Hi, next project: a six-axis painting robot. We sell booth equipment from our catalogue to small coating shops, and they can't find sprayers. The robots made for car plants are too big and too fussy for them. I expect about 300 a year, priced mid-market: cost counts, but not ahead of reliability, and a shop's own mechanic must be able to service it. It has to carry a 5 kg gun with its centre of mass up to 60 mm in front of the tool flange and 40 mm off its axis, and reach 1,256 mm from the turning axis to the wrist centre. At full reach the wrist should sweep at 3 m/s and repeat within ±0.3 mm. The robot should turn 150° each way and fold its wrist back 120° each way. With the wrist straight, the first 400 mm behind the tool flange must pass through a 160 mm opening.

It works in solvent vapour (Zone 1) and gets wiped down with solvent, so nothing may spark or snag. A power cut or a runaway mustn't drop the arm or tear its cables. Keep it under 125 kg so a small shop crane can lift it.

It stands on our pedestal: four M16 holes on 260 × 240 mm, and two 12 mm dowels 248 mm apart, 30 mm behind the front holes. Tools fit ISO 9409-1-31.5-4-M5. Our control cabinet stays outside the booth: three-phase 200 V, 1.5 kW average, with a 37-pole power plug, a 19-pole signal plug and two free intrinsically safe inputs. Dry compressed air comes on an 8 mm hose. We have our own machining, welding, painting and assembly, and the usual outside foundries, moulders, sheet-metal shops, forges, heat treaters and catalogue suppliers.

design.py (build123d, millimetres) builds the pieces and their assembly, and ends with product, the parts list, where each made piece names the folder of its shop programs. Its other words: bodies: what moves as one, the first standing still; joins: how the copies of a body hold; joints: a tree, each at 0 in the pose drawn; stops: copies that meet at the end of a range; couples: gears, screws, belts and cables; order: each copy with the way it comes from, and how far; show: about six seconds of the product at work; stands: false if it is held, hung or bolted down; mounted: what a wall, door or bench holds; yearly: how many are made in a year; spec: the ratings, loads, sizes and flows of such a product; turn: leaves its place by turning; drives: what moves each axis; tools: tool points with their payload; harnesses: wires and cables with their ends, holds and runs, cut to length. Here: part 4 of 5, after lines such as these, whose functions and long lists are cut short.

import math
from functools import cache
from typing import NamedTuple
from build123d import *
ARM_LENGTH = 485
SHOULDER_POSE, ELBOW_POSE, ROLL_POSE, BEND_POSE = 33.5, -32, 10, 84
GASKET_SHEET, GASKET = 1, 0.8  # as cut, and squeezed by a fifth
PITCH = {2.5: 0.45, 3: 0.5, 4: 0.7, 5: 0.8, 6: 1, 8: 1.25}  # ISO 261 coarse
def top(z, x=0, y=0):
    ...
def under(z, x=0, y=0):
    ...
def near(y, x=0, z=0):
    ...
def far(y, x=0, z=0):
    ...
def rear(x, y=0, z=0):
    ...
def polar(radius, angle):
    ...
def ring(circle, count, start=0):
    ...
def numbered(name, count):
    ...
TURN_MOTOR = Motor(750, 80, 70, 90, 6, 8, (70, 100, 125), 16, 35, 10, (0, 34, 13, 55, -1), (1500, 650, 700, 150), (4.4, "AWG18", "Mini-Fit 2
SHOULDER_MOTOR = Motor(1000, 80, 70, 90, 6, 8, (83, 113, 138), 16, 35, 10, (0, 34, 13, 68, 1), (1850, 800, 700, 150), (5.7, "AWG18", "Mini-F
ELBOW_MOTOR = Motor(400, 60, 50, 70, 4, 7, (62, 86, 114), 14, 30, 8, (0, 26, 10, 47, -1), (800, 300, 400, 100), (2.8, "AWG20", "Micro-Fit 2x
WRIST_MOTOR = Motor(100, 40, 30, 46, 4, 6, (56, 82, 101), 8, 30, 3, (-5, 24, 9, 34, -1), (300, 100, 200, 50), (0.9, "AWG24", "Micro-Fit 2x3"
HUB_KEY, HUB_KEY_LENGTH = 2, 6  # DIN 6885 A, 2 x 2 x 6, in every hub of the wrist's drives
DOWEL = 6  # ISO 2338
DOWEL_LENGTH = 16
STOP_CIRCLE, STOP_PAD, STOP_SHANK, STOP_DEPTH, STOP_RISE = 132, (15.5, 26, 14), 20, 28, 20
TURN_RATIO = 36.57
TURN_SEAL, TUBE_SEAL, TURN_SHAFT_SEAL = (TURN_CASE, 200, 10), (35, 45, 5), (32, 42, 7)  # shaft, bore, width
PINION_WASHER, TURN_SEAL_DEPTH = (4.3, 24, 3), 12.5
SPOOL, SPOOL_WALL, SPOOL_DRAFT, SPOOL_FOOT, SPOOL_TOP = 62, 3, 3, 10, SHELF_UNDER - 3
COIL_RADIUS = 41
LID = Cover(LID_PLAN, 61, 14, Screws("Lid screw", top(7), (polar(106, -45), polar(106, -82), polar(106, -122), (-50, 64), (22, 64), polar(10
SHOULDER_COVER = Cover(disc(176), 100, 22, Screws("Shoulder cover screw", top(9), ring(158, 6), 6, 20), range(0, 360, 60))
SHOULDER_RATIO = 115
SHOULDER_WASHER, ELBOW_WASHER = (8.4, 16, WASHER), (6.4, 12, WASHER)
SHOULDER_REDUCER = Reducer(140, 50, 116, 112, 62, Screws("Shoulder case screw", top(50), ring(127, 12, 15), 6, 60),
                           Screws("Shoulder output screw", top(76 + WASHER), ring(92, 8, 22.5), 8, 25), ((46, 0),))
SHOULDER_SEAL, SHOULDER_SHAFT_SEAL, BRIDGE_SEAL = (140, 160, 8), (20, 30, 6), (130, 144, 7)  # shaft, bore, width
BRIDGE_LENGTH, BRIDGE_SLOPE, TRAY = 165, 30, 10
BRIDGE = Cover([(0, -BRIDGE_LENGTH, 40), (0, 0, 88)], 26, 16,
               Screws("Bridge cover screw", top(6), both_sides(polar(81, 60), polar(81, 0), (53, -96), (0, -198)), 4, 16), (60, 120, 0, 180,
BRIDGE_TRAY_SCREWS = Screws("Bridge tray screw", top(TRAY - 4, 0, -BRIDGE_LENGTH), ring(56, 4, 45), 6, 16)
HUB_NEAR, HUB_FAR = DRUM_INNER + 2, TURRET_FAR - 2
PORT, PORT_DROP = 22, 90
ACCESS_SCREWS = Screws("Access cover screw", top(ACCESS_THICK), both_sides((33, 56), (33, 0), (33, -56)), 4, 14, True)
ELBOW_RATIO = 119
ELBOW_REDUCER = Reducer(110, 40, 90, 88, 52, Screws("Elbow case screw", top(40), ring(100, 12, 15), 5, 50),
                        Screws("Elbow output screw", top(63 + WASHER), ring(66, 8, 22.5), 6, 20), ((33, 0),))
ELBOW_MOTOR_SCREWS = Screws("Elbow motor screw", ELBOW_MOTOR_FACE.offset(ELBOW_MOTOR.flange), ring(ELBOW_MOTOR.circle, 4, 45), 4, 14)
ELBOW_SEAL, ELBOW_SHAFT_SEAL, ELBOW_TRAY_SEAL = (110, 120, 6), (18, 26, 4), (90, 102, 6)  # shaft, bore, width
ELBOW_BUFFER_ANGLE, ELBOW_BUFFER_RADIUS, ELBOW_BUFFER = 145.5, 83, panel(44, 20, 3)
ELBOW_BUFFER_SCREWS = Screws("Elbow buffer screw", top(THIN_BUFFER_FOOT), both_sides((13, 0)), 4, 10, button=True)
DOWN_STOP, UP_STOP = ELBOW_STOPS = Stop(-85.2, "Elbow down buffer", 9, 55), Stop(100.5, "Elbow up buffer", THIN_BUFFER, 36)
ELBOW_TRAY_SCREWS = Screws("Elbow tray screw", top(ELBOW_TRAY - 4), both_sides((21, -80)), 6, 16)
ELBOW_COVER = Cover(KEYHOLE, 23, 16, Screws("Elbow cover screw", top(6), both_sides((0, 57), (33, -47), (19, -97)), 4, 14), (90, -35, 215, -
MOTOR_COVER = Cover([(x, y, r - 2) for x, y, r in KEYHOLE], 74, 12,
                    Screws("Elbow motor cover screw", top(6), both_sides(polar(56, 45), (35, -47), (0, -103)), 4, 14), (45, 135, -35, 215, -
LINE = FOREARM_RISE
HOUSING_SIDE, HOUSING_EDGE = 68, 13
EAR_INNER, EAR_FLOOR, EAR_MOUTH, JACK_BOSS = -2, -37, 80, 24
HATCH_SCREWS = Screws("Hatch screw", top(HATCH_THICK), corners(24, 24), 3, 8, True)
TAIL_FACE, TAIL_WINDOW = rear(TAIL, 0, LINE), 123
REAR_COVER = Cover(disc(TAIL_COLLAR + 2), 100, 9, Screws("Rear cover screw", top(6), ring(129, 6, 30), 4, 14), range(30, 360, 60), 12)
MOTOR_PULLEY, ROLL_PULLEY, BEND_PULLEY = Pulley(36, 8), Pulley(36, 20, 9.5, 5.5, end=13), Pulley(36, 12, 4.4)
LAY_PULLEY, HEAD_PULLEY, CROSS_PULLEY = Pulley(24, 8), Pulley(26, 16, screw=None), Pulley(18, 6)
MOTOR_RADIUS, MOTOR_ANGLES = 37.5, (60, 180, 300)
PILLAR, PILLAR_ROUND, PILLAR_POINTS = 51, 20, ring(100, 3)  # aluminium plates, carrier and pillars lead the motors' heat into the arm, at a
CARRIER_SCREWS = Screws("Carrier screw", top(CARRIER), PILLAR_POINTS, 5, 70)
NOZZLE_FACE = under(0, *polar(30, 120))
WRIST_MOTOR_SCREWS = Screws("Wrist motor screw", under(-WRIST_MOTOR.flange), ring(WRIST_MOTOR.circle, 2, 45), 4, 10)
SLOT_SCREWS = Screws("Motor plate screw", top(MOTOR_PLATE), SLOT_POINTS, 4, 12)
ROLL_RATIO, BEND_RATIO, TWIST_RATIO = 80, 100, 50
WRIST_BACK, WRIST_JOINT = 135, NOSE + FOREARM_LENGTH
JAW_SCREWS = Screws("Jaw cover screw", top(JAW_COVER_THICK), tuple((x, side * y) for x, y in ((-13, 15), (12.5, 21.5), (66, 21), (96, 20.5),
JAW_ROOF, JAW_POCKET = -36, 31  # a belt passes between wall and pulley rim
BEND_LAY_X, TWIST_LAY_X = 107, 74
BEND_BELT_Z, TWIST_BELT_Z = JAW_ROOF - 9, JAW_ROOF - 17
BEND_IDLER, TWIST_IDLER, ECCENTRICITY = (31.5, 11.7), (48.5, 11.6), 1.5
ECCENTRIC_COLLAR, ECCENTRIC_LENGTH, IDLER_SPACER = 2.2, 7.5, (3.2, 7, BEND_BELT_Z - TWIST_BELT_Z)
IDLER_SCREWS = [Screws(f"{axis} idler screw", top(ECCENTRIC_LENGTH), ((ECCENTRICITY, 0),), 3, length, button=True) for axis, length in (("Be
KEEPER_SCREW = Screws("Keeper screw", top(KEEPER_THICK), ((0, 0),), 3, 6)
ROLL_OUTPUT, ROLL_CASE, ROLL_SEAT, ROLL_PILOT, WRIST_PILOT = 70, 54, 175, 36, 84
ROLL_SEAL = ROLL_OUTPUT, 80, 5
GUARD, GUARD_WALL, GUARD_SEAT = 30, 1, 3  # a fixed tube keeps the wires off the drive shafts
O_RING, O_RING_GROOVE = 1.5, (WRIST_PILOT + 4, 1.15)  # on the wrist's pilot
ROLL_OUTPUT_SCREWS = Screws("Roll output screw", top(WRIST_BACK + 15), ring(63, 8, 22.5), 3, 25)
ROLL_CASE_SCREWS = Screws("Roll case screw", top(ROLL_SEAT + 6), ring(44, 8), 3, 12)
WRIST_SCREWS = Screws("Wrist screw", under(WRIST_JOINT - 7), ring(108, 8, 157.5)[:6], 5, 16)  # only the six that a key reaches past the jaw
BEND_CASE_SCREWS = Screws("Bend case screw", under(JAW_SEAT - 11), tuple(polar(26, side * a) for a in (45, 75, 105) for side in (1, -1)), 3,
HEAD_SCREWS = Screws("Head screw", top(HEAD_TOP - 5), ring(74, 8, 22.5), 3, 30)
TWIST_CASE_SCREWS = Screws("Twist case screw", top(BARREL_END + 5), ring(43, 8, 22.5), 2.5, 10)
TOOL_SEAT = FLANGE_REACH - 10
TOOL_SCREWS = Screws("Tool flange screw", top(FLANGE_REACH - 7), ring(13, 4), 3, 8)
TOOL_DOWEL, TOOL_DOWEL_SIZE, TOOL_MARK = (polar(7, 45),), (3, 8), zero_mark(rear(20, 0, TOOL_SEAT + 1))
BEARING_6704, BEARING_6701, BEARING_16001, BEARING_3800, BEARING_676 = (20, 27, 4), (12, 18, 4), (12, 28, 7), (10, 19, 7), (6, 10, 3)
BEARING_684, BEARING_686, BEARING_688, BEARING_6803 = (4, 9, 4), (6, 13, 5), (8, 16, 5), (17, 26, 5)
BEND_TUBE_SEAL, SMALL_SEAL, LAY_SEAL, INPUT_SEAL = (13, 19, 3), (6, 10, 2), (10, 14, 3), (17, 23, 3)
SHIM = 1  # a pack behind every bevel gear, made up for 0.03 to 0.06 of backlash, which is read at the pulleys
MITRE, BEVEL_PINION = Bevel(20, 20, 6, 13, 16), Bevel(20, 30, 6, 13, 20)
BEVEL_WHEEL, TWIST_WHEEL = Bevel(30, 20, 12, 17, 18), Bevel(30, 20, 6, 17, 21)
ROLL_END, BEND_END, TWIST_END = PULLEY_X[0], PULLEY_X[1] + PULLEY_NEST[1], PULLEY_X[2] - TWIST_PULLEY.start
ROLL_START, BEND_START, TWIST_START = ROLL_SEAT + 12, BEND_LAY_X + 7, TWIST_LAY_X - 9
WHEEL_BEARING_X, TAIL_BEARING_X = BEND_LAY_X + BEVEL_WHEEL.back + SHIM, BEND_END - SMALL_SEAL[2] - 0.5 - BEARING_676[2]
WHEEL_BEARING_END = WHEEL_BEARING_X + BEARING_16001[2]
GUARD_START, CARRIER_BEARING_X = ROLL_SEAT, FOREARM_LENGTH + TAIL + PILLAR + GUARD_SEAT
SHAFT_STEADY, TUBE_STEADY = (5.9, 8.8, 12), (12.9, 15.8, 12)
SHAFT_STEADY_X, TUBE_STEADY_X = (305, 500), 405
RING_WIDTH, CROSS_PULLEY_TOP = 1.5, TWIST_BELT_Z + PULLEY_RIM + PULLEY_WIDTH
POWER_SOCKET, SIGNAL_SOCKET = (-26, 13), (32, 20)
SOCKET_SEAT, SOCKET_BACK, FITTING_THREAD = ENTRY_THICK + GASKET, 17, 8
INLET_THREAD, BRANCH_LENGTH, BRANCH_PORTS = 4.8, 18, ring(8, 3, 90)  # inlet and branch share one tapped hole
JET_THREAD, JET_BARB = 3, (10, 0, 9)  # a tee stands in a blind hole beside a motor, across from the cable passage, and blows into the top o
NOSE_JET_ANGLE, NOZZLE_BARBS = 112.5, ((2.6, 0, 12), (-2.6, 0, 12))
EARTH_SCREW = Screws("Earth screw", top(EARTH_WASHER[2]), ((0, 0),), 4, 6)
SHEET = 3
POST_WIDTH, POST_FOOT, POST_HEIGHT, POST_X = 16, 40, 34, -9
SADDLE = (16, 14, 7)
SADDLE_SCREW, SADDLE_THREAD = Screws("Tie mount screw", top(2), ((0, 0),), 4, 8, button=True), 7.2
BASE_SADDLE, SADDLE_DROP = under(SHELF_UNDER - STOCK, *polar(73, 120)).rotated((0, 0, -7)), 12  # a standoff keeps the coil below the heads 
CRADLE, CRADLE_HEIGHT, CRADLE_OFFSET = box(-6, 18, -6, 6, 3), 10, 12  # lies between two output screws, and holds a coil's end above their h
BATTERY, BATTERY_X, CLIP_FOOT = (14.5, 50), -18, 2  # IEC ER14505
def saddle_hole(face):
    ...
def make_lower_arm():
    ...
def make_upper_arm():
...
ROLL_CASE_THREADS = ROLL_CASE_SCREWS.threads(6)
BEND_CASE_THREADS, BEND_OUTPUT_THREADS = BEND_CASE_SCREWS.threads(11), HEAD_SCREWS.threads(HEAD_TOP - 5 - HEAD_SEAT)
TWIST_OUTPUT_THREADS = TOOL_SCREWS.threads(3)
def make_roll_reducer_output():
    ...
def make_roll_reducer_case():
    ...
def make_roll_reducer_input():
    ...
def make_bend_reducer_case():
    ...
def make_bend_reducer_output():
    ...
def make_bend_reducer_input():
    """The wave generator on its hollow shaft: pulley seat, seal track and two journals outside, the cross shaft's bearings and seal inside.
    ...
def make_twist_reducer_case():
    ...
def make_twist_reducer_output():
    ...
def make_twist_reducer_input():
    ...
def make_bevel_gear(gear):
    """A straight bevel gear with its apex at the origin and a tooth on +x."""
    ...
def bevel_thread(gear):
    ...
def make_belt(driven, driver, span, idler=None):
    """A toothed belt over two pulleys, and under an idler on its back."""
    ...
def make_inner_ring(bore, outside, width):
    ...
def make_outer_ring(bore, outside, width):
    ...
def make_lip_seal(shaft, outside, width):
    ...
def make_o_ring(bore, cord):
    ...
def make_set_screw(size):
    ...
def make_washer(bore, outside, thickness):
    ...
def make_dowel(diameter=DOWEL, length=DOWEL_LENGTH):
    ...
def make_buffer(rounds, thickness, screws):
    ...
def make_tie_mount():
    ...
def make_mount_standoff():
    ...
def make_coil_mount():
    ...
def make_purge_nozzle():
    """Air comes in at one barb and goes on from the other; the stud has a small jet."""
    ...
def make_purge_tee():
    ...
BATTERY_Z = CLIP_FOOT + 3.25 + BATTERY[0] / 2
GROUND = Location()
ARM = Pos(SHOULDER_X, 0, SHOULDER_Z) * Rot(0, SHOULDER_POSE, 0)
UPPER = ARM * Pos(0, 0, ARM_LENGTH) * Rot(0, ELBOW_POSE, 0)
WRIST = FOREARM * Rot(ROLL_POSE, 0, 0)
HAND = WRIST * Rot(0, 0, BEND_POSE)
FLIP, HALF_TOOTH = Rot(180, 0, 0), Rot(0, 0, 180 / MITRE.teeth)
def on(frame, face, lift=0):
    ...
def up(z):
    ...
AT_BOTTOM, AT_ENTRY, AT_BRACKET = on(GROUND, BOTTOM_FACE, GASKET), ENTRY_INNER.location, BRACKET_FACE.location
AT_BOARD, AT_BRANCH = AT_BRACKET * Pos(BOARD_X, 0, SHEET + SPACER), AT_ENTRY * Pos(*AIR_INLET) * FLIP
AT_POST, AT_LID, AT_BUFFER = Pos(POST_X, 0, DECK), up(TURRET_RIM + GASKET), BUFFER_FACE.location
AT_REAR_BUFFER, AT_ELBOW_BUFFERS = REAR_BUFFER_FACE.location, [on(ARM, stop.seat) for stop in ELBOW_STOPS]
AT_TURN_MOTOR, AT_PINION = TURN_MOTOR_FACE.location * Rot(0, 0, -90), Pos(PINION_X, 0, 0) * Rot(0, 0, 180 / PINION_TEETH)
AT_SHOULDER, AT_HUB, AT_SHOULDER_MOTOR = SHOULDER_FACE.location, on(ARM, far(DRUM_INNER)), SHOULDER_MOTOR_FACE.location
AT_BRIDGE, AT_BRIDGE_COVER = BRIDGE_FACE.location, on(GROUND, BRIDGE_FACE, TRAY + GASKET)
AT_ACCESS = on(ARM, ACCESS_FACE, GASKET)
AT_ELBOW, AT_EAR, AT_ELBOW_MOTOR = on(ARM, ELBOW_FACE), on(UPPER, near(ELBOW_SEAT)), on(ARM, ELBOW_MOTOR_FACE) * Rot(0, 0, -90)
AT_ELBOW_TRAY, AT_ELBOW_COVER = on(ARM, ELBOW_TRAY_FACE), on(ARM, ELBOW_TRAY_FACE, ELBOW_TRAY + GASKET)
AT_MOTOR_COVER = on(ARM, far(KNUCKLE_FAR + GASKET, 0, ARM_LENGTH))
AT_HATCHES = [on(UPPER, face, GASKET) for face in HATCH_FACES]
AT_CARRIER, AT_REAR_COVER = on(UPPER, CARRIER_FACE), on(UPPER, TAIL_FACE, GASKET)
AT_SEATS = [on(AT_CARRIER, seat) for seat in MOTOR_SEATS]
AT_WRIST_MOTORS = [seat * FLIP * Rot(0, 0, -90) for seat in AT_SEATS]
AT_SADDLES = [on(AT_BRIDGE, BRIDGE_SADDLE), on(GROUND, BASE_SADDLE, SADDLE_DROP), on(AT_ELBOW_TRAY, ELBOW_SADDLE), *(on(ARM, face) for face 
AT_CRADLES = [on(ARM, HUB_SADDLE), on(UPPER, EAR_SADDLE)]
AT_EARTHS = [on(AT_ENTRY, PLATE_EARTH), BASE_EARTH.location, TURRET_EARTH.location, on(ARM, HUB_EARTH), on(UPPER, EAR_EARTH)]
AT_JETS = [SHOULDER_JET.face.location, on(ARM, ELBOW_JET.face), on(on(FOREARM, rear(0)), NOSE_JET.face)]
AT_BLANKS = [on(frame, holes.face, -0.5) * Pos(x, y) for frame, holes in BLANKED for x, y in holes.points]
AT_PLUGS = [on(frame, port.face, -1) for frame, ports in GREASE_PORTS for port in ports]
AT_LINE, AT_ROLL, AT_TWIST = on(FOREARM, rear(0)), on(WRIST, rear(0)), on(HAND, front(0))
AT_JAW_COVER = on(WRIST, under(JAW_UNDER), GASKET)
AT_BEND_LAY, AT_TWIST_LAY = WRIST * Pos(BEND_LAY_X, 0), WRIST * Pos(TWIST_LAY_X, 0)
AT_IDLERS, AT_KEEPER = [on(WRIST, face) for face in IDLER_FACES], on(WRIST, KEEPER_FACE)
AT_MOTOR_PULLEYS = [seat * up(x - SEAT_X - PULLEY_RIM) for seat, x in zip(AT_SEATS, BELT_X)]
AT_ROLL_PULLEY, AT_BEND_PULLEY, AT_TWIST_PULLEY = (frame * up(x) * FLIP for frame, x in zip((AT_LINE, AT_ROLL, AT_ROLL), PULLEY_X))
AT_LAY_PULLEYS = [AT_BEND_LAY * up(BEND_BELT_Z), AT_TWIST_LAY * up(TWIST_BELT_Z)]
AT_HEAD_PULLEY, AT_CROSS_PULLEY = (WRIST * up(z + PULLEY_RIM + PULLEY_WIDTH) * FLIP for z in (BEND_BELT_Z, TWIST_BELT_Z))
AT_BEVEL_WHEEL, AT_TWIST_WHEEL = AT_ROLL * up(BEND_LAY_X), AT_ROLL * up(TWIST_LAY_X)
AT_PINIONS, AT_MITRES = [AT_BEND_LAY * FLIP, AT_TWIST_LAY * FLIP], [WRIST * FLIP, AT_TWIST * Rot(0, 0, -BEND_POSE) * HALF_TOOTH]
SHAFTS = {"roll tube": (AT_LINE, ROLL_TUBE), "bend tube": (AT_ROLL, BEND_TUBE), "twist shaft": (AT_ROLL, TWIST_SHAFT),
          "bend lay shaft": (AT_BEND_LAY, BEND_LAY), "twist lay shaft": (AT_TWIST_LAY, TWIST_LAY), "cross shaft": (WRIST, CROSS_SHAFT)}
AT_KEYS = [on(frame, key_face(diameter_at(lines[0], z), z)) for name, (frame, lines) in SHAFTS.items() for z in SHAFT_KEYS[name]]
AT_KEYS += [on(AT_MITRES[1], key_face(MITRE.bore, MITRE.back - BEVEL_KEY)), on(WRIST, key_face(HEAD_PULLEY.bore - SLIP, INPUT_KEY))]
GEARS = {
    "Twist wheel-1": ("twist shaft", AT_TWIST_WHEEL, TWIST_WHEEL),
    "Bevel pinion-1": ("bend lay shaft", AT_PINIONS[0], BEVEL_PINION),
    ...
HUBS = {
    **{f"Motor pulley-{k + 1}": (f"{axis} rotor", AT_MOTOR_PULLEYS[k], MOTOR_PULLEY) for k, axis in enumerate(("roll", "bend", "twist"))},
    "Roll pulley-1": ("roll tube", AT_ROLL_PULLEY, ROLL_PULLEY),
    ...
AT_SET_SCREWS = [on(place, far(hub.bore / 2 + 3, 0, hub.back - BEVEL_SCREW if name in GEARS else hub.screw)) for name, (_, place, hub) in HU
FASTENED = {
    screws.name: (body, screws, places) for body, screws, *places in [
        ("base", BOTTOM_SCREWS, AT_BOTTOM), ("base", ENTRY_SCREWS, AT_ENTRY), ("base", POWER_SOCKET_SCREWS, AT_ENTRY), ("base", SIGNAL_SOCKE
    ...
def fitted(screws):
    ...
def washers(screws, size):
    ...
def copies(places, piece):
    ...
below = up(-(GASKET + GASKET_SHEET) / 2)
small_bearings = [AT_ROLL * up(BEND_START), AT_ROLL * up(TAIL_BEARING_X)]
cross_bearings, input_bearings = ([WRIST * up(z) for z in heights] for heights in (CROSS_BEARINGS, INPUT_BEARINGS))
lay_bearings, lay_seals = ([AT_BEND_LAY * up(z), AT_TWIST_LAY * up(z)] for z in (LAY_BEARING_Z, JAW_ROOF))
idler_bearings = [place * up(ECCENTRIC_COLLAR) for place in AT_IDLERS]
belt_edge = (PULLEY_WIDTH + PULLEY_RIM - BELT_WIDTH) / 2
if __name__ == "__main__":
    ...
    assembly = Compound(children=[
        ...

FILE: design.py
        AT_SHOULDER * Rot(0, 0, 180) * make_cycloidal_input(SHOULDER_REDUCER, SHOULDER_MOTOR),  # Shoulder reducer input-1
        AT_HUB * make_cycloidal_output(SHOULDER_REDUCER),  # Shoulder reducer output-1
        *washers(SHOULDER_REDUCER.output_screws, SHOULDER_WASHER),  # Shoulder washer
        *fitted(SHOULDER_REDUCER.output_screws),  # Shoulder output screw
        AT_BRIDGE * Pos(0, -BRIDGE_LENGTH, GASKET) * below * make_bridge_port_gasket(),  # Bridge port gasket-1
        AT_BRIDGE * make_bridge_tray(),  # Bridge tray-1
        *fitted(BRIDGE_TRAY_SCREWS),  # Bridge tray screw
        AT_BRIDGE * FLIP * make_lip_seal(*BRIDGE_SEAL),  # Bridge seal-1
        AT_BRIDGE_COVER * below * make_bridge_gasket(),  # Bridge gasket-1
        AT_BRIDGE_COVER * make_bridge_cover(),  # Bridge cover-1
        *fitted(BRIDGE.screws),  # Bridge cover screw
        *copies(AT_SADDLES, make_tie_mount()),  # Tie mount
        *copies(AT_CRADLES, make_coil_mount()),  # Coil mount
        BASE_SADDLE.location * make_mount_standoff(),  # Mount standoff-1
        *fitted(SADDLE_SCREW),  # Tie mount screw

        ARM * make_lower_arm(),  # Lower arm-1
        *copies(AT_PLUGS, make_set_screw(6)),  # Grease plug
        *copies(AT_JETS, make_purge_tee()),  # Purge tee
        *copies(AT_BLANKS, make_set_screw(6)),  # Blanking plug
        on(ARM, far(HUB_FAR)) * make_shoulder_sleeve(),  # Shoulder sleeve-1
        on(ARM, near(HUB_NEAR)) * make_lip_seal(*SHOULDER_SEAL),  # Shoulder seal-1
        AT_ACCESS * below * make_access_gasket(),  # Access gasket-1
        AT_ACCESS * make_access_cover(),  # Access cover-1
        *fitted(ACCESS_SCREWS),  # Access cover screw
        AT_ELBOW_MOTOR * up(-3) * make_lip_seal(*ELBOW_SHAFT_SEAL),  # Elbow shaft seal-1
        AT_ELBOW_MOTOR * make_motor_stator(ELBOW_MOTOR),  # Elbow motor stator-1
        AT_ELBOW_MOTOR * make_motor_brake(ELBOW_MOTOR),  # Elbow motor brake-1
        AT_ELBOW_MOTOR * make_motor_encoder(ELBOW_MOTOR),  # Elbow motor encoder-1
        AT_ELBOW_MOTOR * make_motor_rotor(ELBOW_MOTOR),  # Elbow motor rotor-1
        *fitted(ELBOW_MOTOR_SCREWS),  # Elbow motor screw
        AT_MOTOR_COVER * below * make_elbow_motor_gasket(),  # Elbow motor gasket-1
        AT_MOTOR_COVER * make_elbow_motor_cover(),  # Elbow motor cover-1
        *fitted(MOTOR_COVER.screws),  # Elbow motor cover screw
        AT_ELBOW * make_cycloidal_case(ELBOW_REDUCER),  # Elbow reducer case-1
        *fitted(ELBOW_REDUCER.case_screws),  # Elbow case screw
        AT_ELBOW * Rot(0, 0, -90) * make_cycloidal_input(ELBOW_REDUCER, ELBOW_MOTOR),  # Elbow reducer input-1
        AT_EAR * make_cycloidal_output(ELBOW_REDUCER),  # Elbow reducer output-1
        *washers(ELBOW_REDUCER.output_screws, ELBOW_WASHER),  # Elbow washer
        *fitted(ELBOW_REDUCER.output_screws),  # Elbow output screw
        AT_ELBOW_TRAY * up(GASKET) * below * make_elbow_port_gasket(),  # Elbow port gasket-1
        AT_ELBOW_TRAY * make_elbow_tray(),  # Elbow tray-1
        *fitted(ELBOW_TRAY_SCREWS),  # Elbow tray screw
        AT_ELBOW_TRAY * FLIP * make_lip_seal(*ELBOW_TRAY_SEAL),  # Elbow tray seal-1
        AT_ELBOW_COVER * below * make_elbow_gasket(),  # Elbow gasket-1
        AT_ELBOW_COVER * make_elbow_cover(),  # Elbow cover-1
        *fitted(ELBOW_COVER.screws),  # Elbow cover screw
        AT_ELBOW_BUFFERS[0] * make_buffer(ELBOW_BUFFER, DOWN_STOP.thickness, ELBOW_BUFFER_SCREWS),  # Elbow down buffer-1
        AT_ELBOW_BUFFERS[1] * make_buffer(ELBOW_BUFFER, UP_STOP.thickness, ELBOW_BUFFER_SCREWS),  # Elbow up buffer-1
        *fitted(ELBOW_BUFFER_SCREWS),  # Elbow buffer screw

        UPPER * make_upper_arm(),  # Upper arm-1
        on(UPPER, far(EAR_INNER)) * make_lip_seal(*ELBOW_SEAL),  # Elbow seal-1
        on(UPPER, near(-HOUSING_SIDE)) * make_elbow_sleeve(),  # Elbow sleeve-1
        *copies([place * below for place in AT_HATCHES], make_hatch_gasket()),  # Hatch gasket
        *copies(AT_HATCHES, make_hatch()),  # Hatch
        *fitted(HATCH_SCREWS),  # Hatch screw
        *copies([on(UPPER, TAIL_FACE) * Pos(x, y) for x, y in PILLAR_POINTS], make_pillar()),  # Pillar
        AT_CARRIER * make_motor_carrier(),  # Motor carrier-1
        *fitted(CARRIER_SCREWS),  # Carrier screw
        on(AT_CARRIER, NOZZLE_FACE) * make_purge_nozzle(),  # Purge nozzle-1
        AT_CARRIER * up(GUARD_SEAT) * make_outer_ring(*BEARING_6704),  # Carrier bearing outer-1
        AT_CARRIER * up(GUARD_SEAT) * make_inner_ring(*BEARING_6704),  # Carrier bearing inner-1
        *copies(AT_SEATS, make_motor_plate()),  # Motor plate
        *fitted(SLOT_SCREWS),  # Motor plate screw
        *copies(AT_WRIST_MOTORS, make_motor_stator(WRIST_MOTOR)),  # Wrist motor stator
        *copies(AT_WRIST_MOTORS, make_motor_brake(WRIST_MOTOR)),  # Wrist motor brake

        *copies(AT_WRIST_MOTORS, make_motor_encoder(WRIST_MOTOR)),  # Wrist motor encoder
        *copies([seat * FLIP for seat in AT_SEATS], make_motor_rotor(WRIST_MOTOR)),  # Wrist motor rotor
        *fitted(WRIST_MOTOR_SCREWS),  # Wrist motor screw
        *copies(AT_MOTOR_PULLEYS, make_motor_pulley()),  # Motor pulley
        *[place * Pos(-MOTOR_RADIUS, 0, belt_edge) * make_belt(ROLL_PULLEY, MOTOR_PULLEY, MOTOR_RADIUS) for place in AT_MOTOR_PULLEYS],  # Motor belt
        AT_ROLL_PULLEY * make_roll_pulley(),  # Roll pulley-1
        AT_BEND_PULLEY * make_bend_pulley(),  # Bend pulley-1
        AT_TWIST_PULLEY * make_twist_pulley(),  # Twist pulley-1
        AT_REAR_COVER * below * make_rear_gasket(),  # Rear gasket-1
        AT_REAR_COVER * make_rear_cover(),  # Rear cover-1
        *fitted(REAR_COVER.screws),  # Rear cover screw
        AT_LINE * make_roll_tube(),  # Roll tube-1
        AT_ROLL * make_bend_tube(),  # Bend tube-1
        AT_ROLL * make_twist_shaft(),  # Twist shaft-1
        AT_LINE * make_roll_coupling(),  # Roll coupling-1
        AT_LINE * up(GUARD_START) * make_shaft_guard(),  # Shaft guard-1
        AT_ROLL * up(BEND_START) * FLIP * make_thrust_sleeve(),  # Thrust sleeve-1
        AT_ROLL * up(BEND_START + BEARING_676[2]) * make_thrust_sleeve(),  # Thrust sleeve-2
        *[AT_ROLL * up(x) * make_shaft_steady() for x in SHAFT_STEADY_X],  # Shaft steady
        AT_ROLL * up(TUBE_STEADY_X + TUBE_STEADY[2]) * FLIP * make_tube_steady(),  # Tube steady-1
        AT_ROLL * up(BEND_END - SMALL_SEAL[2]) * FLIP * make_lip_seal(*SMALL_SEAL),  # Inner shaft seal-1
        AT_LINE * up(ROLL_END - 4) * make_outer_ring(*BEARING_6701),  # Tube bearing outer-1
        AT_LINE * up(ROLL_END - 4) * make_inner_ring(*BEARING_6701),  # Tube bearing inner-1
        *copies(small_bearings, make_outer_ring(*BEARING_676)),  # Shaft bearing outer
        *copies(small_bearings, make_inner_ring(*BEARING_676)),  # Shaft bearing inner
        AT_LINE * make_wrist_flange(),  # Wrist flange-1
        AT_LINE * up(WRIST_JOINT + O_RING_GROOVE[1] / 2) * make_o_ring(WRIST_PILOT, O_RING),  # Wrist O-ring-1
        *fitted(WRIST_SCREWS),  # Wrist screw
        on(AT_LINE, under(WRIST_BACK + 1)) * make_lip_seal(*ROLL_SEAL),  # Roll seal-1
        AT_LINE * make_roll_reducer_case(),  # Roll reducer case-1
        *fitted(ROLL_CASE_SCREWS),  # Roll case screw
        AT_LINE * make_roll_reducer_input(),  # Roll reducer input-1
        AT_ROLL * make_roll_reducer_output(),  # Roll reducer output-1
        *fitted(ROLL_OUTPUT_SCREWS),  # Roll output screw

        WRIST * make_wrist_body(),  # Wrist body-1
        AT_ROLL * up(WHEEL_BEARING_X) * make_outer_ring(*BEARING_16001),  # Wheel bearing outer-1
        AT_ROLL * up(WHEEL_BEARING_X) * make_inner_ring(*BEARING_16001),  # Wheel bearing inner-1
        AT_ROLL * up(WHEEL_BEARING_END) * make_tube_seal_ring(),  # Tube seal ring-1
        AT_ROLL * up(WHEEL_BEARING_END + 0.7) * FLIP * make_lip_seal(*BEND_TUBE_SEAL),  # Bend tube seal-1
        AT_ROLL * up(TWIST_START) * make_outer_ring(*BEARING_684),  # Prow bearing outer-1
        AT_ROLL * up(TWIST_START) * make_inner_ring(*BEARING_684),  # Prow bearing inner-1
        AT_BEVEL_WHEEL * make_bevel_gear(BEVEL_WHEEL),  # Bevel wheel-1
        AT_BEVEL_WHEEL * up(BEVEL_WHEEL.back) * make_washer(12.1, 17, SHIM),  # Wheel shim-1
        AT_TWIST_WHEEL * make_bevel_gear(TWIST_WHEEL),  # Twist wheel-1
        *copies(AT_PINIONS, make_bevel_gear(BEVEL_PINION)),  # Bevel pinion
        *copies([place * up(gear.back) for _, place, gear in GEARS.values()], make_washer(6.1, 12, SHIM)),  # Gear shim
        *copies(AT_MITRES, make_bevel_gear(MITRE)),  # Mitre gear
        AT_BEND_LAY * make_bend_lay_shaft(),  # Bend lay shaft-1
        AT_TWIST_LAY * make_twist_lay_shaft(),  # Twist lay shaft-1
        *copies(lay_bearings, make_outer_ring(*BEARING_3800)),  # Lay bearing outer
        *copies(lay_bearings, make_inner_ring(*BEARING_3800)),  # Lay bearing inner
        *copies(lay_seals, make_lay_seal_ring()),  # Lay seal ring
        *[place * up(0.3) * FLIP * make_lip_seal(*LAY_SEAL) for place in lay_seals],  # Lay seal
        AT_KEEPER * make_bearing_keeper(),  # Bearing keeper-1
        *fitted(KEEPER_SCREW),  # Keeper screw
        *copies(AT_LAY_PULLEYS, make_lay_pulley()),  # Lay pulley
        WRIST * up(BEND_BELT_Z + belt_edge) * make_belt(HEAD_PULLEY, LAY_PULLEY, BEND_LAY_X, BEND_IDLER),  # Bend belt-1
        WRIST * up(TWIST_BELT_Z + belt_edge) * make_belt(CROSS_PULLEY, LAY_PULLEY, TWIST_LAY_X, TWIST_IDLER),  # Twist belt-1
        AT_IDLERS[1] * Pos(ECCENTRICITY, 0, -IDLER_SPACER[2]) * make_washer(*IDLER_SPACER),  # Idler spacer-1
        *copies(AT_IDLERS, make_idler_eccentric()),  # Idler eccentric
        *copies(idler_bearings, make_outer_ring(*BEARING_688)),  # Idler bearing outer
        *copies(idler_bearings, make_inner_ring(*BEARING_688)),  # Idler bearing inner
        *fitted(IDLER_SCREWS[0]),  # Bend idler screw
        *fitted(IDLER_SCREWS[1]),  # Twist idler screw
        AT_HEAD_PULLEY * make_head_pulley(),  # Head pulley-1
        AT_CROSS_PULLEY * make_cross_pulley(),  # Cross pulley-1
        WRIST * make_cross_shaft(),  # Cross shaft-1
        *copies(cross_bearings, make_outer_ring(*BEARING_686)),  # Cross bearing outer
        *copies(cross_bearings, make_inner_ring(*BEARING_686)),  # Cross bearing inner
        cross_bearings[0] * up(BEARING_686[2] + 0.5) * FLIP * make_lip_seal(*SMALL_SEAL),  # Inner shaft seal-2
        WRIST * up(CROSS_PULLEY_TOP) * make_thrust_ring(),  # Thrust ring-1
        *copies(AT_KEYS, make_key()),  # Key
        *copies(AT_SET_SCREWS, make_set_screw(3)),  # Set screw
        AT_JAW_COVER * below * make_jaw_gasket(),  # Jaw gasket-1
        AT_JAW_COVER * make_jaw_cover(),  # Jaw cover-1
        *fitted(JAW_SCREWS),  # Jaw cover screw
        WRIST * make_bend_reducer_case(),  # Bend reducer case-1
        *fitted(BEND_CASE_SCREWS),  # Bend case screw
        WRIST * make_bend_reducer_input(),  # Bend reducer input-1
        *copies(input_bearings, make_outer_ring(*BEARING_6803)),  # Input bearing outer
        *copies(input_bearings, make_inner_ring(*BEARING_6803)),  # Input bearing inner
        WRIST * make_input_housing(),  # Input housing-1
        on(WRIST, under(JAW_ROOF)) * make_lip_seal(*INPUT_SEAL),  # Input seal-1
        HAND * make_bend_reducer_output(),  # Bend reducer output-1

        HAND * make_head(),  # Head-1
        *fitted(HEAD_SCREWS),  # Head screw
        AT_TWIST * make_twist_reducer_case(),  # Twist reducer case-1
        *fitted(TWIST_CASE_SCREWS),  # Twist case screw
        AT_MITRES[1] * make_twist_reducer_input(),  # Twist reducer input-1
        AT_TWIST * make_twist_reducer_output(),  # Twist reducer output-1
        AT_TWIST * Pos(*TOOL_DOWEL[0], TOOL_SEAT - 5) * make_dowel(*TOOL_DOWEL_SIZE),  # Flange dowel-1
        AT_TWIST * make_tool_flange(),  # Tool flange-1
        *fitted(TOOL_SCREWS),  # Tool flange screw
    ])


def point(frame, *place):
    return [round(v, 3) for v in (frame * Pos(*place)).position]


def way(frame, *direction):
    return [round(v, 6) for v in (frame * Pos(*(direction or (0, 0, 1)))).position - frame.position]


def made(material, finish, *names):
    return {name: {"folder": name.lower().replace(" ", "_"), "material": material, "finish": finish} for name in names}


def bought(name, grams, material="steel", finish="steel", holes=None, male=None):
    piece = {"bought": name, "grams": grams, "material": material, "finish": finish}
    threads = [{"male": False, "d": holes.thread, "pitch": PITCH[holes.thread], "from": point(holes.face.location, x, y, 0), "to": point(holes.face.location, x, y, -holes.thread_depth)}
               for x, y in (holes.points if holes else ())]
    if male:
        threads.append({"male": True, "d": male[0], "pitch": male[1], "from": [0, 0, 0], "to": [0, 0, -male[2]]})
    return {**piece, "threads": threads} if threads else piece


def motor_pieces(axis, motor):
    name = f"AC servo motor 200 V {motor.watts} W, {motor.square} mm flange, with 24 V brake and 17-bit absolute encoder"
    looks = {"stator": "black paint", "rotor": "steel", "brake": "dark grey paint", "encoder": "black plastic"}
    return {f"{axis} motor {part}": bought(name, grams, finish=finish, holes=shaft_thread(motor) if part == "rotor" else None)
            for (part, finish), grams in zip(looks.items(), motor.grams)}


def reducer_pieces(axis, name, **parts):
    return {f"{axis} reducer {part}": bought(name, grams, holes=holes) for part, (grams, holes) in parts.items()}


def bearing_pieces(use, name, grams):
    return {f"{use} bearing {ring}": bought(name, share * grams) for ring, share in (("outer", 0.7), ("inner", 0.3))}


def seal_piece(size):
    return bought("slim FKM rotary shaft seal {} x {} x {}, packed with grease".format(*size), round(size[0] * size[2] / 20 - 0.4, 1), "rubber FKM", "#4a3028 rubber")


def screw_piece(screws):
    """The heads of the covers' screws are painted over."""
    painted = [cover.screws for cover in (LID, SHOULDER_COVER, BRIDGE, ELBOW_COVER, MOTOR_COVER, REAR_COVER)] + [ACCESS_SCREWS, HATCH_SCREWS, WRIST_SCREWS]
    piece = {"bought": f"ISO{10642 if screws.flush else 7380 if screws.button else 4762} M{screws.size}x{screws.length}"}
    return {**piece, "finish": BLUE} if screws in painted else piece


def screw_names(screws):
    return numbered(screws.name, len(screws.points) * len(FASTENED[screws.name][2]))


def set_screw(hub):
    return f"Set screw-{list(HUBS).index(hub) + 1}"


def shim(gear):
    return f"Gear shim-{list(GEARS).index(gear) + 1}"


def keys(shaft):
    return [f"Key-{2 * list(SHAFTS).index(shaft) + k}" for k in (1, 2)] if shaft in SHAFTS else []


def each(name, *numbers):
    return [f"{name}-{k}" for k in numbers]


def earth_point(k):
    return f"Earth washer-{k}", f"Earth screw-{k}"


def copy_of(name):
    return name if name[-1].isdigit() or name[0] == "@" else f"{name}-1"


def body(name, *pieces):
    """A body's copies, with the screws, hubs, keys and shims that belong to it."""
    screws = [copy for owner, screws, _ in FASTENED.values() if owner == name for copy in screw_names(screws)]
    hubs = [copy for hub, (owner, *_) in HUBS.items() if owner == name for copy in (hub, set_screw(hub))]
    shims = [shim(gear) for gear, (owner, *_) in GEARS.items() if owner == name]
    return {name: [*map(copy_of, pieces), *hubs, *keys(name), *shims, *screws]}


def motor_case(axis, k=1):
    return [f"{axis} motor {part}-{k}" for part in ("stator", "brake", "encoder")]


def motor(axis, k=1):
    return [*motor_case(axis, k), f"{axis} motor rotor-{k}"]


def reducer(axis):
    return [f"{axis} reducer {part}" for part in ("case", "carrier" if axis == "Turn" else "output", "input")]


def bearing(use, k=1):
    return [f"{use} bearing outer-{k}", f"{use} bearing inner-{k}"]


def hinge(name, parent, child, frame, axis=(0, 0, 1), limits=None, pose=0, at=(0, 0, 0)):
    joint = {"name": name, "type": "hinge", "on": parent, "moves": child, "at": point(frame, *at), "axis": way(frame, *axis)}
    return {**joint, "range": [limit - pose for limit in limits]} if limits else joint


def spindle(name, parent, frame, z=0):
    return hinge(name, parent, name, frame, at=(0, 0, z))


def geared(follower, driver, ratio, *between, **more):
    return {"follows": follower, "drive": driver, "ratio": ratio, "between": [*map(copy_of, between)], **more}


def belted(follower, driver, belt, *between, **more):
    return {"follows": follower, "drive": driver, "between": [*map(copy_of, between)], "belt": copy_of(belt), **more}


def put(pieces, frame, side, travel):
    """A step of the order: the pieces come along z of a frame, from one side or the other."""
    return {"put": [*map(copy_of, [pieces] if isinstance(pieces, str) else pieces)], "from": way(frame, 0, 0, side), "travel": travel}


def first(*pieces):
    return {"put": [*map(copy_of, pieces)]}


def screw_in(screws, k=0, travel=10):
    count = len(screws.points)
    return put(screw_names(screws)[k * count:(k + 1) * count], FASTENED[screws.name][2][k] * screws.face.location, 1, screws.length + travel)


def screw_in_from_aside(screws):
    frame = FASTENED[screws.name][2][0] * screws.face.location
    return [{"put": [name], "path": [way(frame, 0, 0, screws.length + 4), way(frame, 2 * x, 2 * y, 0)]} for name, (x, y) in zip(screw_names(screws), screws.points)]


def set_key(shaft, k):
    return put(keys(shaft)[k], on(SHAFTS[shaft][0], rear(0)), 1, 10)


def fix_hub(hub, side, *keying):
    place = HUBS[hub][1]
    packing = [put(shim(hub), place, side, 40)] if hub in GEARS else []
    return [*packing, *keying, put(hub, place, side, 40), put(set_screw(hub), on(place, far(0)), 1, 18)]


def close(cover, gasket, screws, travel, k=0):
    place = FASTENED[screws.name][2][k]
    return [put(gasket, place, 1, travel), put(cover, place, 1, travel), screw_in(screws, k, travel)]


def group(name, *steps):
    return {"group": name, "steps": list(steps)}


def fit_idler(k):
    return [put(f"@idler {k + 1}", AT_IDLERS[k], 1, 25), screw_in(IDLER_SCREWS[k])]


def lay_belt(belt):
    return {"put": [copy_of(belt)], "in_place": "wound"}  # while slack, the endless belt is hooked over one pulley's rim and slid onto the other


# Supplies, all but the battery from the controller's cabinet, whose stop circuit cuts the drives and drops the brakes:
#   six servo drives, 200 V, U V W and PE: turn 4.4 A, shoulder 5.7 A, elbow 2.8 A, each wrist axis 0.9 A, three times that at peak; power socket, arm harness
#   six brake outputs, 24 V, 0.4 A each: power socket, arm harness
#   protective earth: power socket, then from the entry plate to base, turret, lower arm and upper arm in turn, and a core of its own to each motor
#   encoders, 5 V, 0.75 A in all, and six data pairs: signal socket, signal harness, encoder board (1.5 A fuse), one screened cable each;
#     the screens meet on the board and go to the controller's earth by pin 19 of the signal socket
#   encoder memory, 3.6 V, 0.3 mA: battery, battery lead, encoder board (330 ohms and two diodes in series, 11 mA at most), encoder cables
#   purge monitors, 24 V, 0.1 A, intrinsically safe: the pressure switch and the exhaust valve's flow switch stand outside the earthed entry plate, each with
#     an M8 socket of its own for a blue, screened cable from its barrier; they share no plug, bundle or room with any other circuit (IEC 60079-11);
#     the flush is timed only while air leaves, and drives, brakes and 5 V stay off until it is done
#   purge air, fed at 0.3 MPa to flush and then held at 0.03 MPa in the links: air inlet, branch, a hose each to a jet in the shoulder and elbow motor rooms
#     and to the nozzle on the motor carrier, which lets a third into the rear cover and sends the rest on to a jet in the forearm's nose;
#     back through the forearm, the links and past the turn motor to the exhaust valve; the safety valve opens if that one sticks
AXES = ("turn", "shoulder", "elbow", "roll", "bend", "twist")
MOTORS = dict(zip(AXES, [("Turn motor stator-1", AT_TURN_MOTOR, TURN_MOTOR), ("Shoulder motor stator-1", AT_SHOULDER_MOTOR, SHOULDER_MOTOR),
                         ("Elbow motor stator-1", AT_ELBOW_MOTOR, ELBOW_MOTOR), *zip(numbered("Wrist motor stator", 3), AT_WRIST_MOTORS, 3 * [WRIST_MOTOR])]))
SIGNAL_NETS = ["+5V_IN", *(f"{axis.upper()}_{line}" for axis in AXES for line in ("PS", "NS")), "GND", "SCREEN"]


def encoder_nets(axis):
    return [f"{axis.upper()}_PS", "+5V", f"{axis.upper()}_NS", "BACKUP", "SCREEN", "GND"]


def before_sockets(axis, distance, across=0, out=0):
    """A point in front of a motor's sockets."""
    _, frame, motor = MOTORS[axis]
    middle, _, height, mouth, side = motor.sockets
    return point(frame, (motor.square + height) / 2 + out, middle + across, mouth - side * distance)


def motor_ends(axis):
    copy, frame, motor = MOTORS[axis]
    _, width, _, _, side = motor.sockets
    return {f"{axis} {use}": {"on": copy, "by": plug, "at": before_sockets(axis, 0, across * width / 4), "out": way(frame, 0, 0, -side), "row": way(frame, 0, 1, 0),
                              "keyed": "numbered sleeve, and the length of the branch"} for use, plug, across in (("power", motor.supply[2], -1), ("encoder", "JST GH 6", 1))}


def motor_wires(k, axis):
    amps, size, _ = MOTORS[axis][2].supply
    name = axis.upper()
    power = [(f"{name}_U", size, "red", amps), (f"{name}_V", size, "white", amps), (f"{name}_W", size, "black", amps), ("PE", size, "green-yellow", 0),
             (f"{name}_BRAKE", "AWG24", "orange", 0.4), (f"{name}_BRAKE_RETURN", "AWG24", "grey", 0.4)]
    return [[net, f"power.{6 * k + pin}", f"{axis} power.{pin}", f"{size} {colour} PTFE flex 600 V", amps] for pin, (net, size, colour, amps) in enumerate(power, 1)]


def encoder_cable(k, axis):
    """Data pair, supply pair and battery core under a braid, whose drain wire has a pin at both ends."""
    looks = ("blue", 0.02), ("red", 0.13), ("white", 0.02), ("orange", 0.001), ("grey", 0), ("black", 0.13)
    cores = [[net, str(6 * (k % 3) + pin), str(pin), *look] for pin, (net, look) in enumerate(zip(encoder_nets(axis), looks), 1)]
    return {"kind": "6x0.08 screened twisted pair PTFE torsion robot cable 300 V", "d": 3, "from": f"board {k // 3 + 1}", "to": f"{axis} encoder", "cores": cores}


def earth_end(k, *out):
    frame = on(AT_EARTHS[k], EARTH_SCREW.face)
    return {"on": f"Earth screw-{k + 1}", "by": "ring M4", "at": point(frame, 0, 0, 0), "out": way(frame, *out, 0), "row": way(frame)}


def data_pair(axis, start, start_pins, end, end_pins):
    cores = [[net, str(a), str(b), colour, 0.02] for net, a, b, colour in zip(encoder_nets(axis)[::2], start_pins, end_pins, ("blue", "white"))]
    return {"kind": "2x0.08 twisted pair PTFE robot cable", "d": 1.6, "from": start, "to": end, "cores": cores}


def socket_end(copy, centre, rings):
    """The solder cups on the back of a round socket: one in the middle and six more in each ring."""
    cups = [(0, 0), *(cup for k in range(1, rings + 1) for cup in ring(8 * k, 6 * k))]
    frame = AT_ENTRY * Pos(*centre, SOCKET_SEAT - SOCKET_BACK)
    return {"on": copy, "by": "solder", "at": point(frame, 0, 0, 0), "out": way(frame, 0, 0, -1), "pins": {str(k + 1): point(frame, x, y, 0) for k, (x, y) in enumerate(cups[::-1])}}


def tie(copy, frame, place, along):
    return {"tie": copy, "at": point(frame, *place), "along": way(frame, *along)}


def fork(frame, place, along):
    return {"at": point(frame, *place), "along": way(frame, *along)}


def motor_fork(axis, distance):
    return {"at": before_sockets(axis, distance), "along": way(MOTORS[axis][1], 0, 0, MOTORS[axis][2].sockets[4])}


def tied(*via):
    return {"via": list(via), "cover": "ties"}


def coil(frame, start, end):
    """Points on a spiral about z of a frame, from one radius, angle and height to just short of another."""
    count = round(abs(end[1] - start[1]) / 45)
    places = [[a + (b - a) * k / count for a, b in zip(start, end)] for k in range(count)]
    return [point(frame, *polar(radius, angle), height) for radius, angle, height in places]


# Axes 1 to 3 are each crossed by a coil round the axis, tied along its tangent at both ends, which opens and closes with the joint.
# The coils have no sleeve and are greased, so that each wire, cable and hose bends on its own.
BASE_COIL = coil(GROUND, (49, 180, 66), (COIL_RADIUS - 2, 1260, 23))
SHOULDER_COIL = coil(on(ARM, near(0)), (47, 70, -96), (47, 720, -57))
ELBOW_COIL = coil(on(ARM, near(0, 0, ARM_LENGTH)), (30, -25, 90), (30, 1080 - ELBOW_POSE, 53))
MOTOR_TAILS = (33, 55), (26, 33), (50, 60), (34, 38), (34, 38), (34, 38)  # from the last fork to the power and encoder plugs
PURGED = ("shoulder", "elbow", "wrist")
EARTH_CHAIN = ("power.37", *(f"{place} earth.1" for place in ("plate", "base", "turret", "hub", "ear")))
ARM_HARNESS = {
    "name": "Arm", "after": "Entry plate screw-1",  # soldered, plugged and tied to the entry plate on the bench, and drawn in before the plate is shut
    "ends": {
        "power": socket_end("Power socket-1", POWER_SOCKET, 3),
        "plate earth": earth_end(0, 0, 1), "base earth": earth_end(1, 1, 0), "turret earth": earth_end(2, -0.6, 0.8), "hub earth": earth_end(3, 0, 1), "ear earth": earth_end(4, 0, 1),
        "board 1": {"board": "Encoder board-1", "ref": "J2"}, "board 2": {"board": "Encoder board-1", "ref": "J3"},
        **{f"{room} air": {"on": "Air branch-1", "by": "fitting", "at": point(AT_BRANCH, x, y, BRANCH_LENGTH), "out": way(AT_BRANCH)} for room, (x, y) in zip(PURGED, BRANCH_PORTS)},
        **{f"{room} purge": {"on": f"Purge tee-{k + 1}", "by": "fitting", "at": point(AT_JETS[k], *JET_BARB), "out": way(AT_JETS[k], 1, 0, 0)} for k, room in enumerate(PURGED[:2])},
        "wrist purge": {"on": "Purge nozzle-1", "by": "fitting", "at": point(on(AT_CARRIER, NOZZLE_FACE), *NOZZLE_BARBS[1]), "out": way(AT_CARRIER, 0, 0, -1)},
        **{name: end for axis in AXES for name, end in motor_ends(axis).items()},
    },
    "holds": {
        "base fork": fork(GROUND, (104, 42, 82), (-0.3, 1, 0)),
        "drum": tie("Cable drum-1", GROUND, (-COIL_RADIUS, 0, SPOOL_FOOT + SPOOL_WALL + 8.5), (0, -1, 0)),
        "post": tie("Harness post-1", AT_POST, (-POST_X, 0, POST_TIE), (0, 0, 1)),
        "turret fork": fork(GROUND, (0, 0, 263), (0, 0, 1)),
        **{name: tie(f"Tie mount-{k + 1}", AT_SADDLES[k], (0, 0, SADDLE[2] + lift), (0, 1, 0))
           for k, (name, lift) in enumerate({"bridge": 7, "shelf": 8.5, "tray": 5.7, "low beam": 7, "high beam": 7}.items())},
        **{name: tie(f"Coil mount-{k + 1}", AT_CRADLES[k], (CRADLE_OFFSET, 0, CRADLE_HEIGHT + lift), (0, 1, 0)) for k, (name, lift) in enumerate({"hub": 7, "ear": 5.7}.items())},
        "hub fork": fork(ARM, (5, 53, 78), (-0.2, 0, 1)),
        "beam fork": fork(ARM, (0, -12, 345), (0, 0.2, 1)),
        "housing fork": fork(UPPER, (-30, -49, LINE - 40), (-0.3, 0, 1)),
        "turn fork": fork(GROUND, (30, -58, 296), (1, 0, 0.3)),
        "shoulder fork": motor_fork("shoulder", 34),
        "elbow fork": fork(ARM, (0, 84, ARM_LENGTH - 74), (0, 1, 0.25)),
        **{f"{axis} fork": {"tie": f"Wrist motor brake-{k}", **motor_fork(axis, 40)} for k, axis in enumerate(AXES[3:], 1)},
    },

    "runs": [
        ["power", 110, "base fork"], tied("base fork", 225, [80, 84, 68], [20, 114, 62], [-26, 104, 66], "shelf"),  # slack for drawing out the entry plate with its battery
        ["shelf", 890, *BASE_COIL, "drum"], tied("drum", 274, [-24, -24, 22], [-2, -17, 32], [3, -2, 62], [0, 0, 120], "post"), ["post", 24.2, "turret fork"],
        ["plate earth", 115, [145, -6, 84], "base fork"], ["base earth", 88, "base fork"],
        ["board 1", 75, "base fork"], ["board 2", 75, "base fork"],
        *([f"{room} air", length, "base fork"] for room, length in zip(PURGED, (65, 68, 62))),
        ["turret fork", 90, [-2, -30, 285], "turn fork"], ["turret fork", 130, [0, 25, 283], [-10, 50, 245], "turret earth"],
        tied("turret fork", 245, [-8, -25, 283], [-45, -66, 256], [-105, -67, 256], [-124, -68, 295], "shoulder fork"),
        ["shoulder fork", 115, point(AT_SHOULDER_MOTOR, 54, 22, 52), point(AT_SHOULDER_MOTOR, 44, 42, 26), "shoulder purge"],
        tied("turret fork", 195, [-22, 8, 283], [-34, 32, 250], point(AT_BRIDGE, 0, -BRIDGE_LENGTH, 0), "bridge"),
        ["bridge", 635, *SHOULDER_COIL, "hub"], ["hub fork", 70, "hub earth"],
        tied("hub", 92, "hub fork", 172, point(ARM, 0, 22, 130), "low beam", 67, "high beam", 60, "beam fork"),
        tied("beam fork", 135, point(ARM, 0, 30, ARM_LENGTH - PORT_DROP + 3), point(ARM, 0, 60, ARM_LENGTH - PORT_DROP + 3), "elbow fork"),
        ["elbow fork", 165, *(point(AT_ELBOW_MOTOR, *place) for place in ((34, 26, 62), (0, 39, 42), (-30, 28, 16))), "elbow purge"],
        tied("beam fork", 135, point(ARM, 0, -40, ARM_LENGTH - PORT_DROP), point(ARM, 0, -74, ARM_LENGTH - PORT_DROP), "tray"),
        ["tray", 665, *ELBOW_COIL, "ear"], ["housing fork", 92, point(UPPER, -24, -44, 40), "ear earth"],
        tied("ear", 124, "housing fork"), ["housing fork", 180, point(on(AT_CARRIER, NOZZLE_FACE), 0, 0, 100), "wrist purge"],
        tied("housing fork", 150, before_sockets("roll", 85), "roll fork"),  # over the shaft guard
        tied("housing fork", 59, before_sockets("bend", 70), "bend fork"),
        tied("housing fork", 140, point(UPPER, -42, -32, LINE - 28), before_sockets("twist", 70), "twist fork"),  # under it
        *([f"{axis} fork", length, f"{axis} {use}"] for axis, tails in zip(AXES, MOTOR_TAILS) for use, length in zip(("power", "encoder"), tails)),
    ],
    "wires": [*(["PE", start, end, "AWG18 green-yellow PTFE flex 600 V"] for start, end in zip(EARTH_CHAIN, EARTH_CHAIN[1:])),
              *(wire for k, axis in enumerate(AXES) for wire in motor_wires(k, axis))],
    "cables": [*({"kind": "PU hose", "d": 4, "from": f"{room} air", "to": f"{room} purge"} for room in PURGED), *(encoder_cable(k, axis) for k, axis in enumerate(AXES))],
}
SIGNAL_HARNESS = {
    "name": "Signal", "after": "Board bracket screw-1",
    "ends": {"signal": socket_end("Signal socket-1", SIGNAL_SOCKET, 2), "board": {"board": "Encoder board-1", "ref": "J1"}},
    "runs": [["signal", 83, [128, 30, 88], "board"]],
    "wires": [["+5V_IN", "signal.1", "board.1", "AWG24 red PTFE", 0.75], ["GND", "signal.14", "board.14", "AWG24 black PTFE", 0.75], ["SCREEN", "signal.19", "board.15", "AWG24 grey PTFE"]],
    "cables": [data_pair(axis, "signal", (2 * k + 2, 2 * k + 3), "board", (2 * k + 2, 2 * k + 3)) for k, axis in enumerate(AXES)],
}
NOSE_HOSE = {
    "name": "Nose purge", "after": "Shaft guard-1",  # tied along the guard on the bench; it goes in and comes out with the wrist
    "ends": {"nozzle": {"on": "Purge nozzle-1", "by": "fitting", "at": point(on(AT_CARRIER, NOZZLE_FACE), *NOZZLE_BARBS[0]), "out": way(AT_CARRIER, 0, 0, -1), "after": "Carrier screw-1"},
             "jet": {"on": "Purge tee-3", "by": "fitting", "at": point(AT_JETS[2], 0, 0, JET_BARB[0] + JET_BARB[2]), "out": way(AT_LINE)}},
    "holds": {f"guard {k}": tie("Shaft guard-1", AT_LINE, (*polar(GUARD / 2 + 2.3, NOSE_JET_ANGLE), 270 + 120 * k), (0, 0, 1)) for k in range(3)},
    "runs": [["jet", 72, "guard 0", 121, "guard 1", 121, "guard 2", 145, "nozzle"]],
    "cables": [{"kind": "PU hose", "d": 4, "from": "nozzle", "to": "jet"}],
}
BATTERY_LEAD = {
    "name": "Battery", "after": "Battery-1",
    "ends": {"cell": {"on": "Battery-1", "by": "lead", "at": point(AT_BRACKET, BATTERY_X, -BATTERY[1] / 2, SHEET + BATTERY_Z), "out": [0, -1, 0], "row": [1, 0, 0], "pitch": 2},
             "board": {"board": "Encoder board-1", "ref": "J4"}},
    "runs": [["cell", 50, [140, -36, 62], "board"]],
    "wires": [["CELL1", "cell.1", "board.1", "AWG26 red", 0.001], ["GND", "cell.2", "board.2", "AWG26 black", 0.001]],
}
BLUE = "#2f7fc9 paint"
BEND_UNIT = f"flat hollow strain wave reducer size 17, {BEND_RATIO}:1, 16 N m, with hollow shaft on the wave generator and sealed crossed roller bearing"

product = {
    "name": "Six-axis painting robot, 5 kg",
    "yearly": 300,
    "pieces": {
        # EN-GJS-500-7, as cast: the stop post's socket and the turret's neck take the blows of the end stops
        **made("ductile iron", BLUE, "Base", "Turret"),
        # The foundry treats A356 to T6 and seals its pores before it is machined
        **made("aluminium A356", BLUE, "Lower arm", "Upper arm", "Wrist body", "Head", "Turret lid", "Shoulder cover", "Bridge cover", "Elbow cover", "Elbow motor cover", "Rear cover"),
        **made("aluminium 6061-T6", BLUE, "Wrist flange", "Bridge tray", "Elbow tray"),
        **made("aluminium 5052-H32", BLUE, "Access cover", "Hatch", "Jaw cover"),
        **made("mild steel S235", BLUE, "Entry plate", "Bottom plate"),
        **made("mild steel S235", "zinc steel", "Board bracket", "Harness post"),
        **made("structural steel S355", "zinc steel", "Stop post"),
        **made("stainless steel 420", "stainless steel", "Shoulder sleeve", "Elbow sleeve"),
        **made("aluminium 6061-T6", "aluminium", "Motor plate", "Pillar", "Shaft guard"),
        **made("aluminium 6061-T6", "aluminium", "Motor carrier", "Motor pulley", "Roll pulley", "Bend pulley", "Twist pulley", "Lay pulley", "Head pulley", "Cross pulley"),
        **made("case-hardening steel 16MnCr5", "steel", "Centre gear", "Turn pinion"),
        **made("steel C45", "steel", "Cable tube", "Roll coupling", "Roll tube", "Bend tube", "Twist shaft", "Bend lay shaft", "Twist lay shaft", "Cross shaft"),
        **made("stainless steel 303", "stainless steel", "Tool flange", "Thrust sleeve", "Thrust ring", "Idler eccentric"),
        **made("stainless spring steel 301", "stainless steel", "Bearing keeper"),
        **made("rubber FKM", "black rubber", "Bottom gasket", "Entry gasket", "Lid gasket", "Shoulder gasket", "Bridge gasket", "Access gasket", "Elbow gasket",
               "Elbow motor gasket", "Hatch gasket", "Rear gasket", "Jaw gasket", "Power socket gasket", "Signal socket gasket", "Bridge port gasket", "Elbow port gasket"),
        **made("FR4", "green", "Encoder board"),
        **made("free-cutting steel 11SMnPb30", "steel", "Input housing", "Lay seal ring", "Tube seal ring"),
        **made("acetal (POM)", "white plastic", "Shaft steady", "Tube steady", "Cable drum"),
        **motor_pieces("Turn", TURN_MOTOR), **motor_pieces("Shoulder", SHOULDER_MOTOR), **motor_pieces("Elbow", ELBOW_MOTOR), **motor_pieces("Wrist", WRIST_MOTOR),
        **reducer_pieces("Turn", f"hollow cycloidal reducer {TURN_RATIO}:1, 265 N m, with angular-contact bearings", case=(2900, None), carrier=(5200, TURN_CARRIER_THREADS), input=(400, TURN_INPUT_THREADS)),
        **reducer_pieces("Shoulder", f"cycloidal reducer size 140, {SHOULDER_RATIO}:1, 268 N m, with output bearing", case=(2400, None), output=(3800, output_threads(SHOULDER_REDUCER)), input=(250, None)),
        **reducer_pieces("Elbow", f"cycloidal reducer size 110, {ELBOW_RATIO}:1, 122 N m, with output bearing", case=(1300, None), output=(1900, output_threads(ELBOW_REDUCER)), input=(200, None)),
        **reducer_pieces("Roll", f"hollow strain wave reducer size 14, {ROLL_RATIO}:1, 10 N m, with input bearings and seals, and crossed roller bearing", case=(340, ROLL_CASE_THREADS), output=(260, None), input=(130, None)),
        **reducer_pieces("Bend", BEND_UNIT, case=(200, BEND_CASE_THREADS), input=(20, None)),
        "Bend reducer output": bought(BEND_UNIT, 230, finish=BLUE, holes=BEND_OUTPUT_THREADS),  # its rim is painted with the head
        **reducer_pieces("Twist", f"strain wave reducer size 11, {TWIST_RATIO}:1, 3.5 N m, with input shaft and crossed roller bearing", case=(160, None), output=(70, TWIST_OUTPUT_THREADS), input=(30, None)),
        **bearing_pieces("Carrier", "ball bearing 6704-ZZ-C3 20 x 27 x 4", 6), **bearing_pieces("Tube", "ball bearing 6701-ZZ-C3 12 x 18 x 4", 3),
        **bearing_pieces("Shaft", "ball bearing 676-2RS-C3 6 x 10 x 3", 1), **bearing_pieces("Wheel", "ball bearing 16001-C3 12 x 28 x 7", 19),
        **bearing_pieces("Prow", "ball bearing 684-ZZ 4 x 9 x 4", 1), **bearing_pieces("Cross", "ball bearing 686-ZZ-C3 6 x 13 x 5, C 1.08 kN", 2.7),
        **bearing_pieces("Input", "ball bearing 6803-C3 17 x 26 x 5, C 2.63 kN", 7),
        **bearing_pieces("Lay", "double-row ball bearing 3800-2RS-C3 10 x 19 x 7", 8), **bearing_pieces("Idler", "ball bearing 688-ZZ 8 x 16 x 5", 4),
        "Mitre gear": bought("hardened mitre gear, module 0.8, 20 teeth, bore 6 with keyway", 9, holes=bevel_thread(MITRE)),
        "Bevel wheel": bought("hardened bevel gear, module 0.8, 30 teeth, bore 12 with keyway", 16),
        "Twist wheel": bought("hardened bevel gear, module 0.8, 30 teeth, bore 6 with keyway", 24, holes=bevel_thread(TWIST_WHEEL)),
        "Gear shim": bought("pack of shim washers DIN 988 6 x 12", 0.7), "Wheel shim": bought("pack of shim washers 12 x 17", 0.9),
        "Key": bought(f"parallel key DIN 6885 A {HUB_KEY} x {HUB_KEY} x {HUB_KEY_LENGTH}", 0.2),
        "Idler spacer": bought("steel spacer sleeve 3.2 x 7 x 8", 2, finish="zinc steel"),
        "Bevel pinion": bought("hardened bevel pinion, module 0.8, 20 teeth, bore 6 with keyway", 9, holes=bevel_thread(BEVEL_PINION)),
        "Motor belt": bought("toothed belt HTD 183-3M-6", 3, "rubber", "black rubber"),
        "Bend belt": bought("toothed belt HTD 291-3M-6", 5, "rubber", "black rubber"),
        "Twist belt": bought("toothed belt HTD 213-3M-6", 4, "rubber", "black rubber"),
        "Turn seal": seal_piece(TURN_SEAL), "Cable tube seal": seal_piece(TUBE_SEAL), "Shoulder seal": seal_piece(SHOULDER_SEAL), "Shoulder shaft seal": seal_piece(SHOULDER_SHAFT_SEAL),
        "Bridge seal": seal_piece(BRIDGE_SEAL), "Elbow seal": seal_piece(ELBOW_SEAL), "Elbow shaft seal": seal_piece(ELBOW_SHAFT_SEAL), "Elbow tray seal": seal_piece(ELBOW_TRAY_SEAL),
        "Roll seal": seal_piece(ROLL_SEAL), "Turn shaft seal": seal_piece(TURN_SHAFT_SEAL),
        "Bend tube seal": seal_piece(BEND_TUBE_SEAL), "Inner shaft seal": seal_piece(SMALL_SEAL), "Lay seal": seal_piece(LAY_SEAL), "Input seal": seal_piece(INPUT_SEAL),
        "Wrist O-ring": bought(f"FKM O-ring {WRIST_PILOT} x {O_RING}", 1, "rubber FKM", "#4a3028 rubber"),
        **{name: screw_piece(screws) for name, (_, screws, _) in FASTENED.items()},
        "Set screw": {"bought": "ISO4026 M3x3"},
        "Grease plug": {"bought": "ISO4026 M6x6"},
        "Blanking plug": {"bought": "ISO4026 M6x6"},
        "Passage plug": {"bought": "ISO4026 M8x8"},
        "Dowel": {"bought": f"ISO2338 {DOWEL}x{DOWEL_LENGTH}"},
        "Diamond pin": bought(f"hardened diamond locating pin {DOWEL} x {DOWEL_LENGTH}, shank n6, relieved head f7", 3),
        "Flange dowel": {"bought": "ISO2338 {}x{}".format(*TOOL_DOWEL_SIZE)},
        "Shoulder washer": {"bought": "ISO7089 M8"},
        "Elbow washer": {"bought": "ISO7089 M6"},
        "Earth washer": bought("serrated lock washer DIN 6798 A 4.3", 0.3, finish="zinc steel"),
        "Standoff": {"bought": "STANDOFF M3x8"},
        "Pinion washer": bought("shaft end washer {} x {} x {}".format(*PINION_WASHER), 10),
        "Stop pad": bought("polyurethane buffer sleeve {} x {} x {}".format(*STOP_PAD), 6, "TPU", "black rubber"),
        "Shoulder buffer": bought("screw-on polyurethane buffer 88 x 20 x 25, 95 Shore A, with moulded-in steel plate", 85, "TPU", "black rubber"),
        "Shoulder rear buffer": bought("screw-on polyurethane buffer 88 x 20 x 15, 95 Shore A, with moulded-in steel plate", 64, "TPU", "black rubber"),
        "Elbow down buffer": bought("screw-on polyurethane buffer 44 x 20 x 9, 95 Shore A, with moulded-in steel plate", 25, "TPU", "#24557f rubber"),
        "Elbow up buffer": bought("screw-on polyurethane buffer 44 x 20 x 15, 95 Shore A, with moulded-in steel plate", 31, "TPU", "#24557f rubber"),
        "Tie mount": bought("screw-on cable tie mount M4", 2, "PA6", "white plastic"),
        "Mount standoff": bought("hexagon spacer M4 x 12, male and female, 8 across flats", 5, finish="zinc steel", holes=saddle_hole(top(SADDLE_DROP)), male=(4, PITCH[4], 6)),
        "Coil mount": bought("screw-on cable tie mount M4 with offset cradle, 24 x 12 x 10", 3, "PA6", "white plastic"),
        "Power socket": bought("sealed circular flange socket, 37 contacts, 500 V 13 A", 90, "aluminium", "aluminium"),
        "Signal socket": bought("sealed circular flange socket, 19 contacts, 60 V 5 A", 35, "aluminium", "aluminium"),
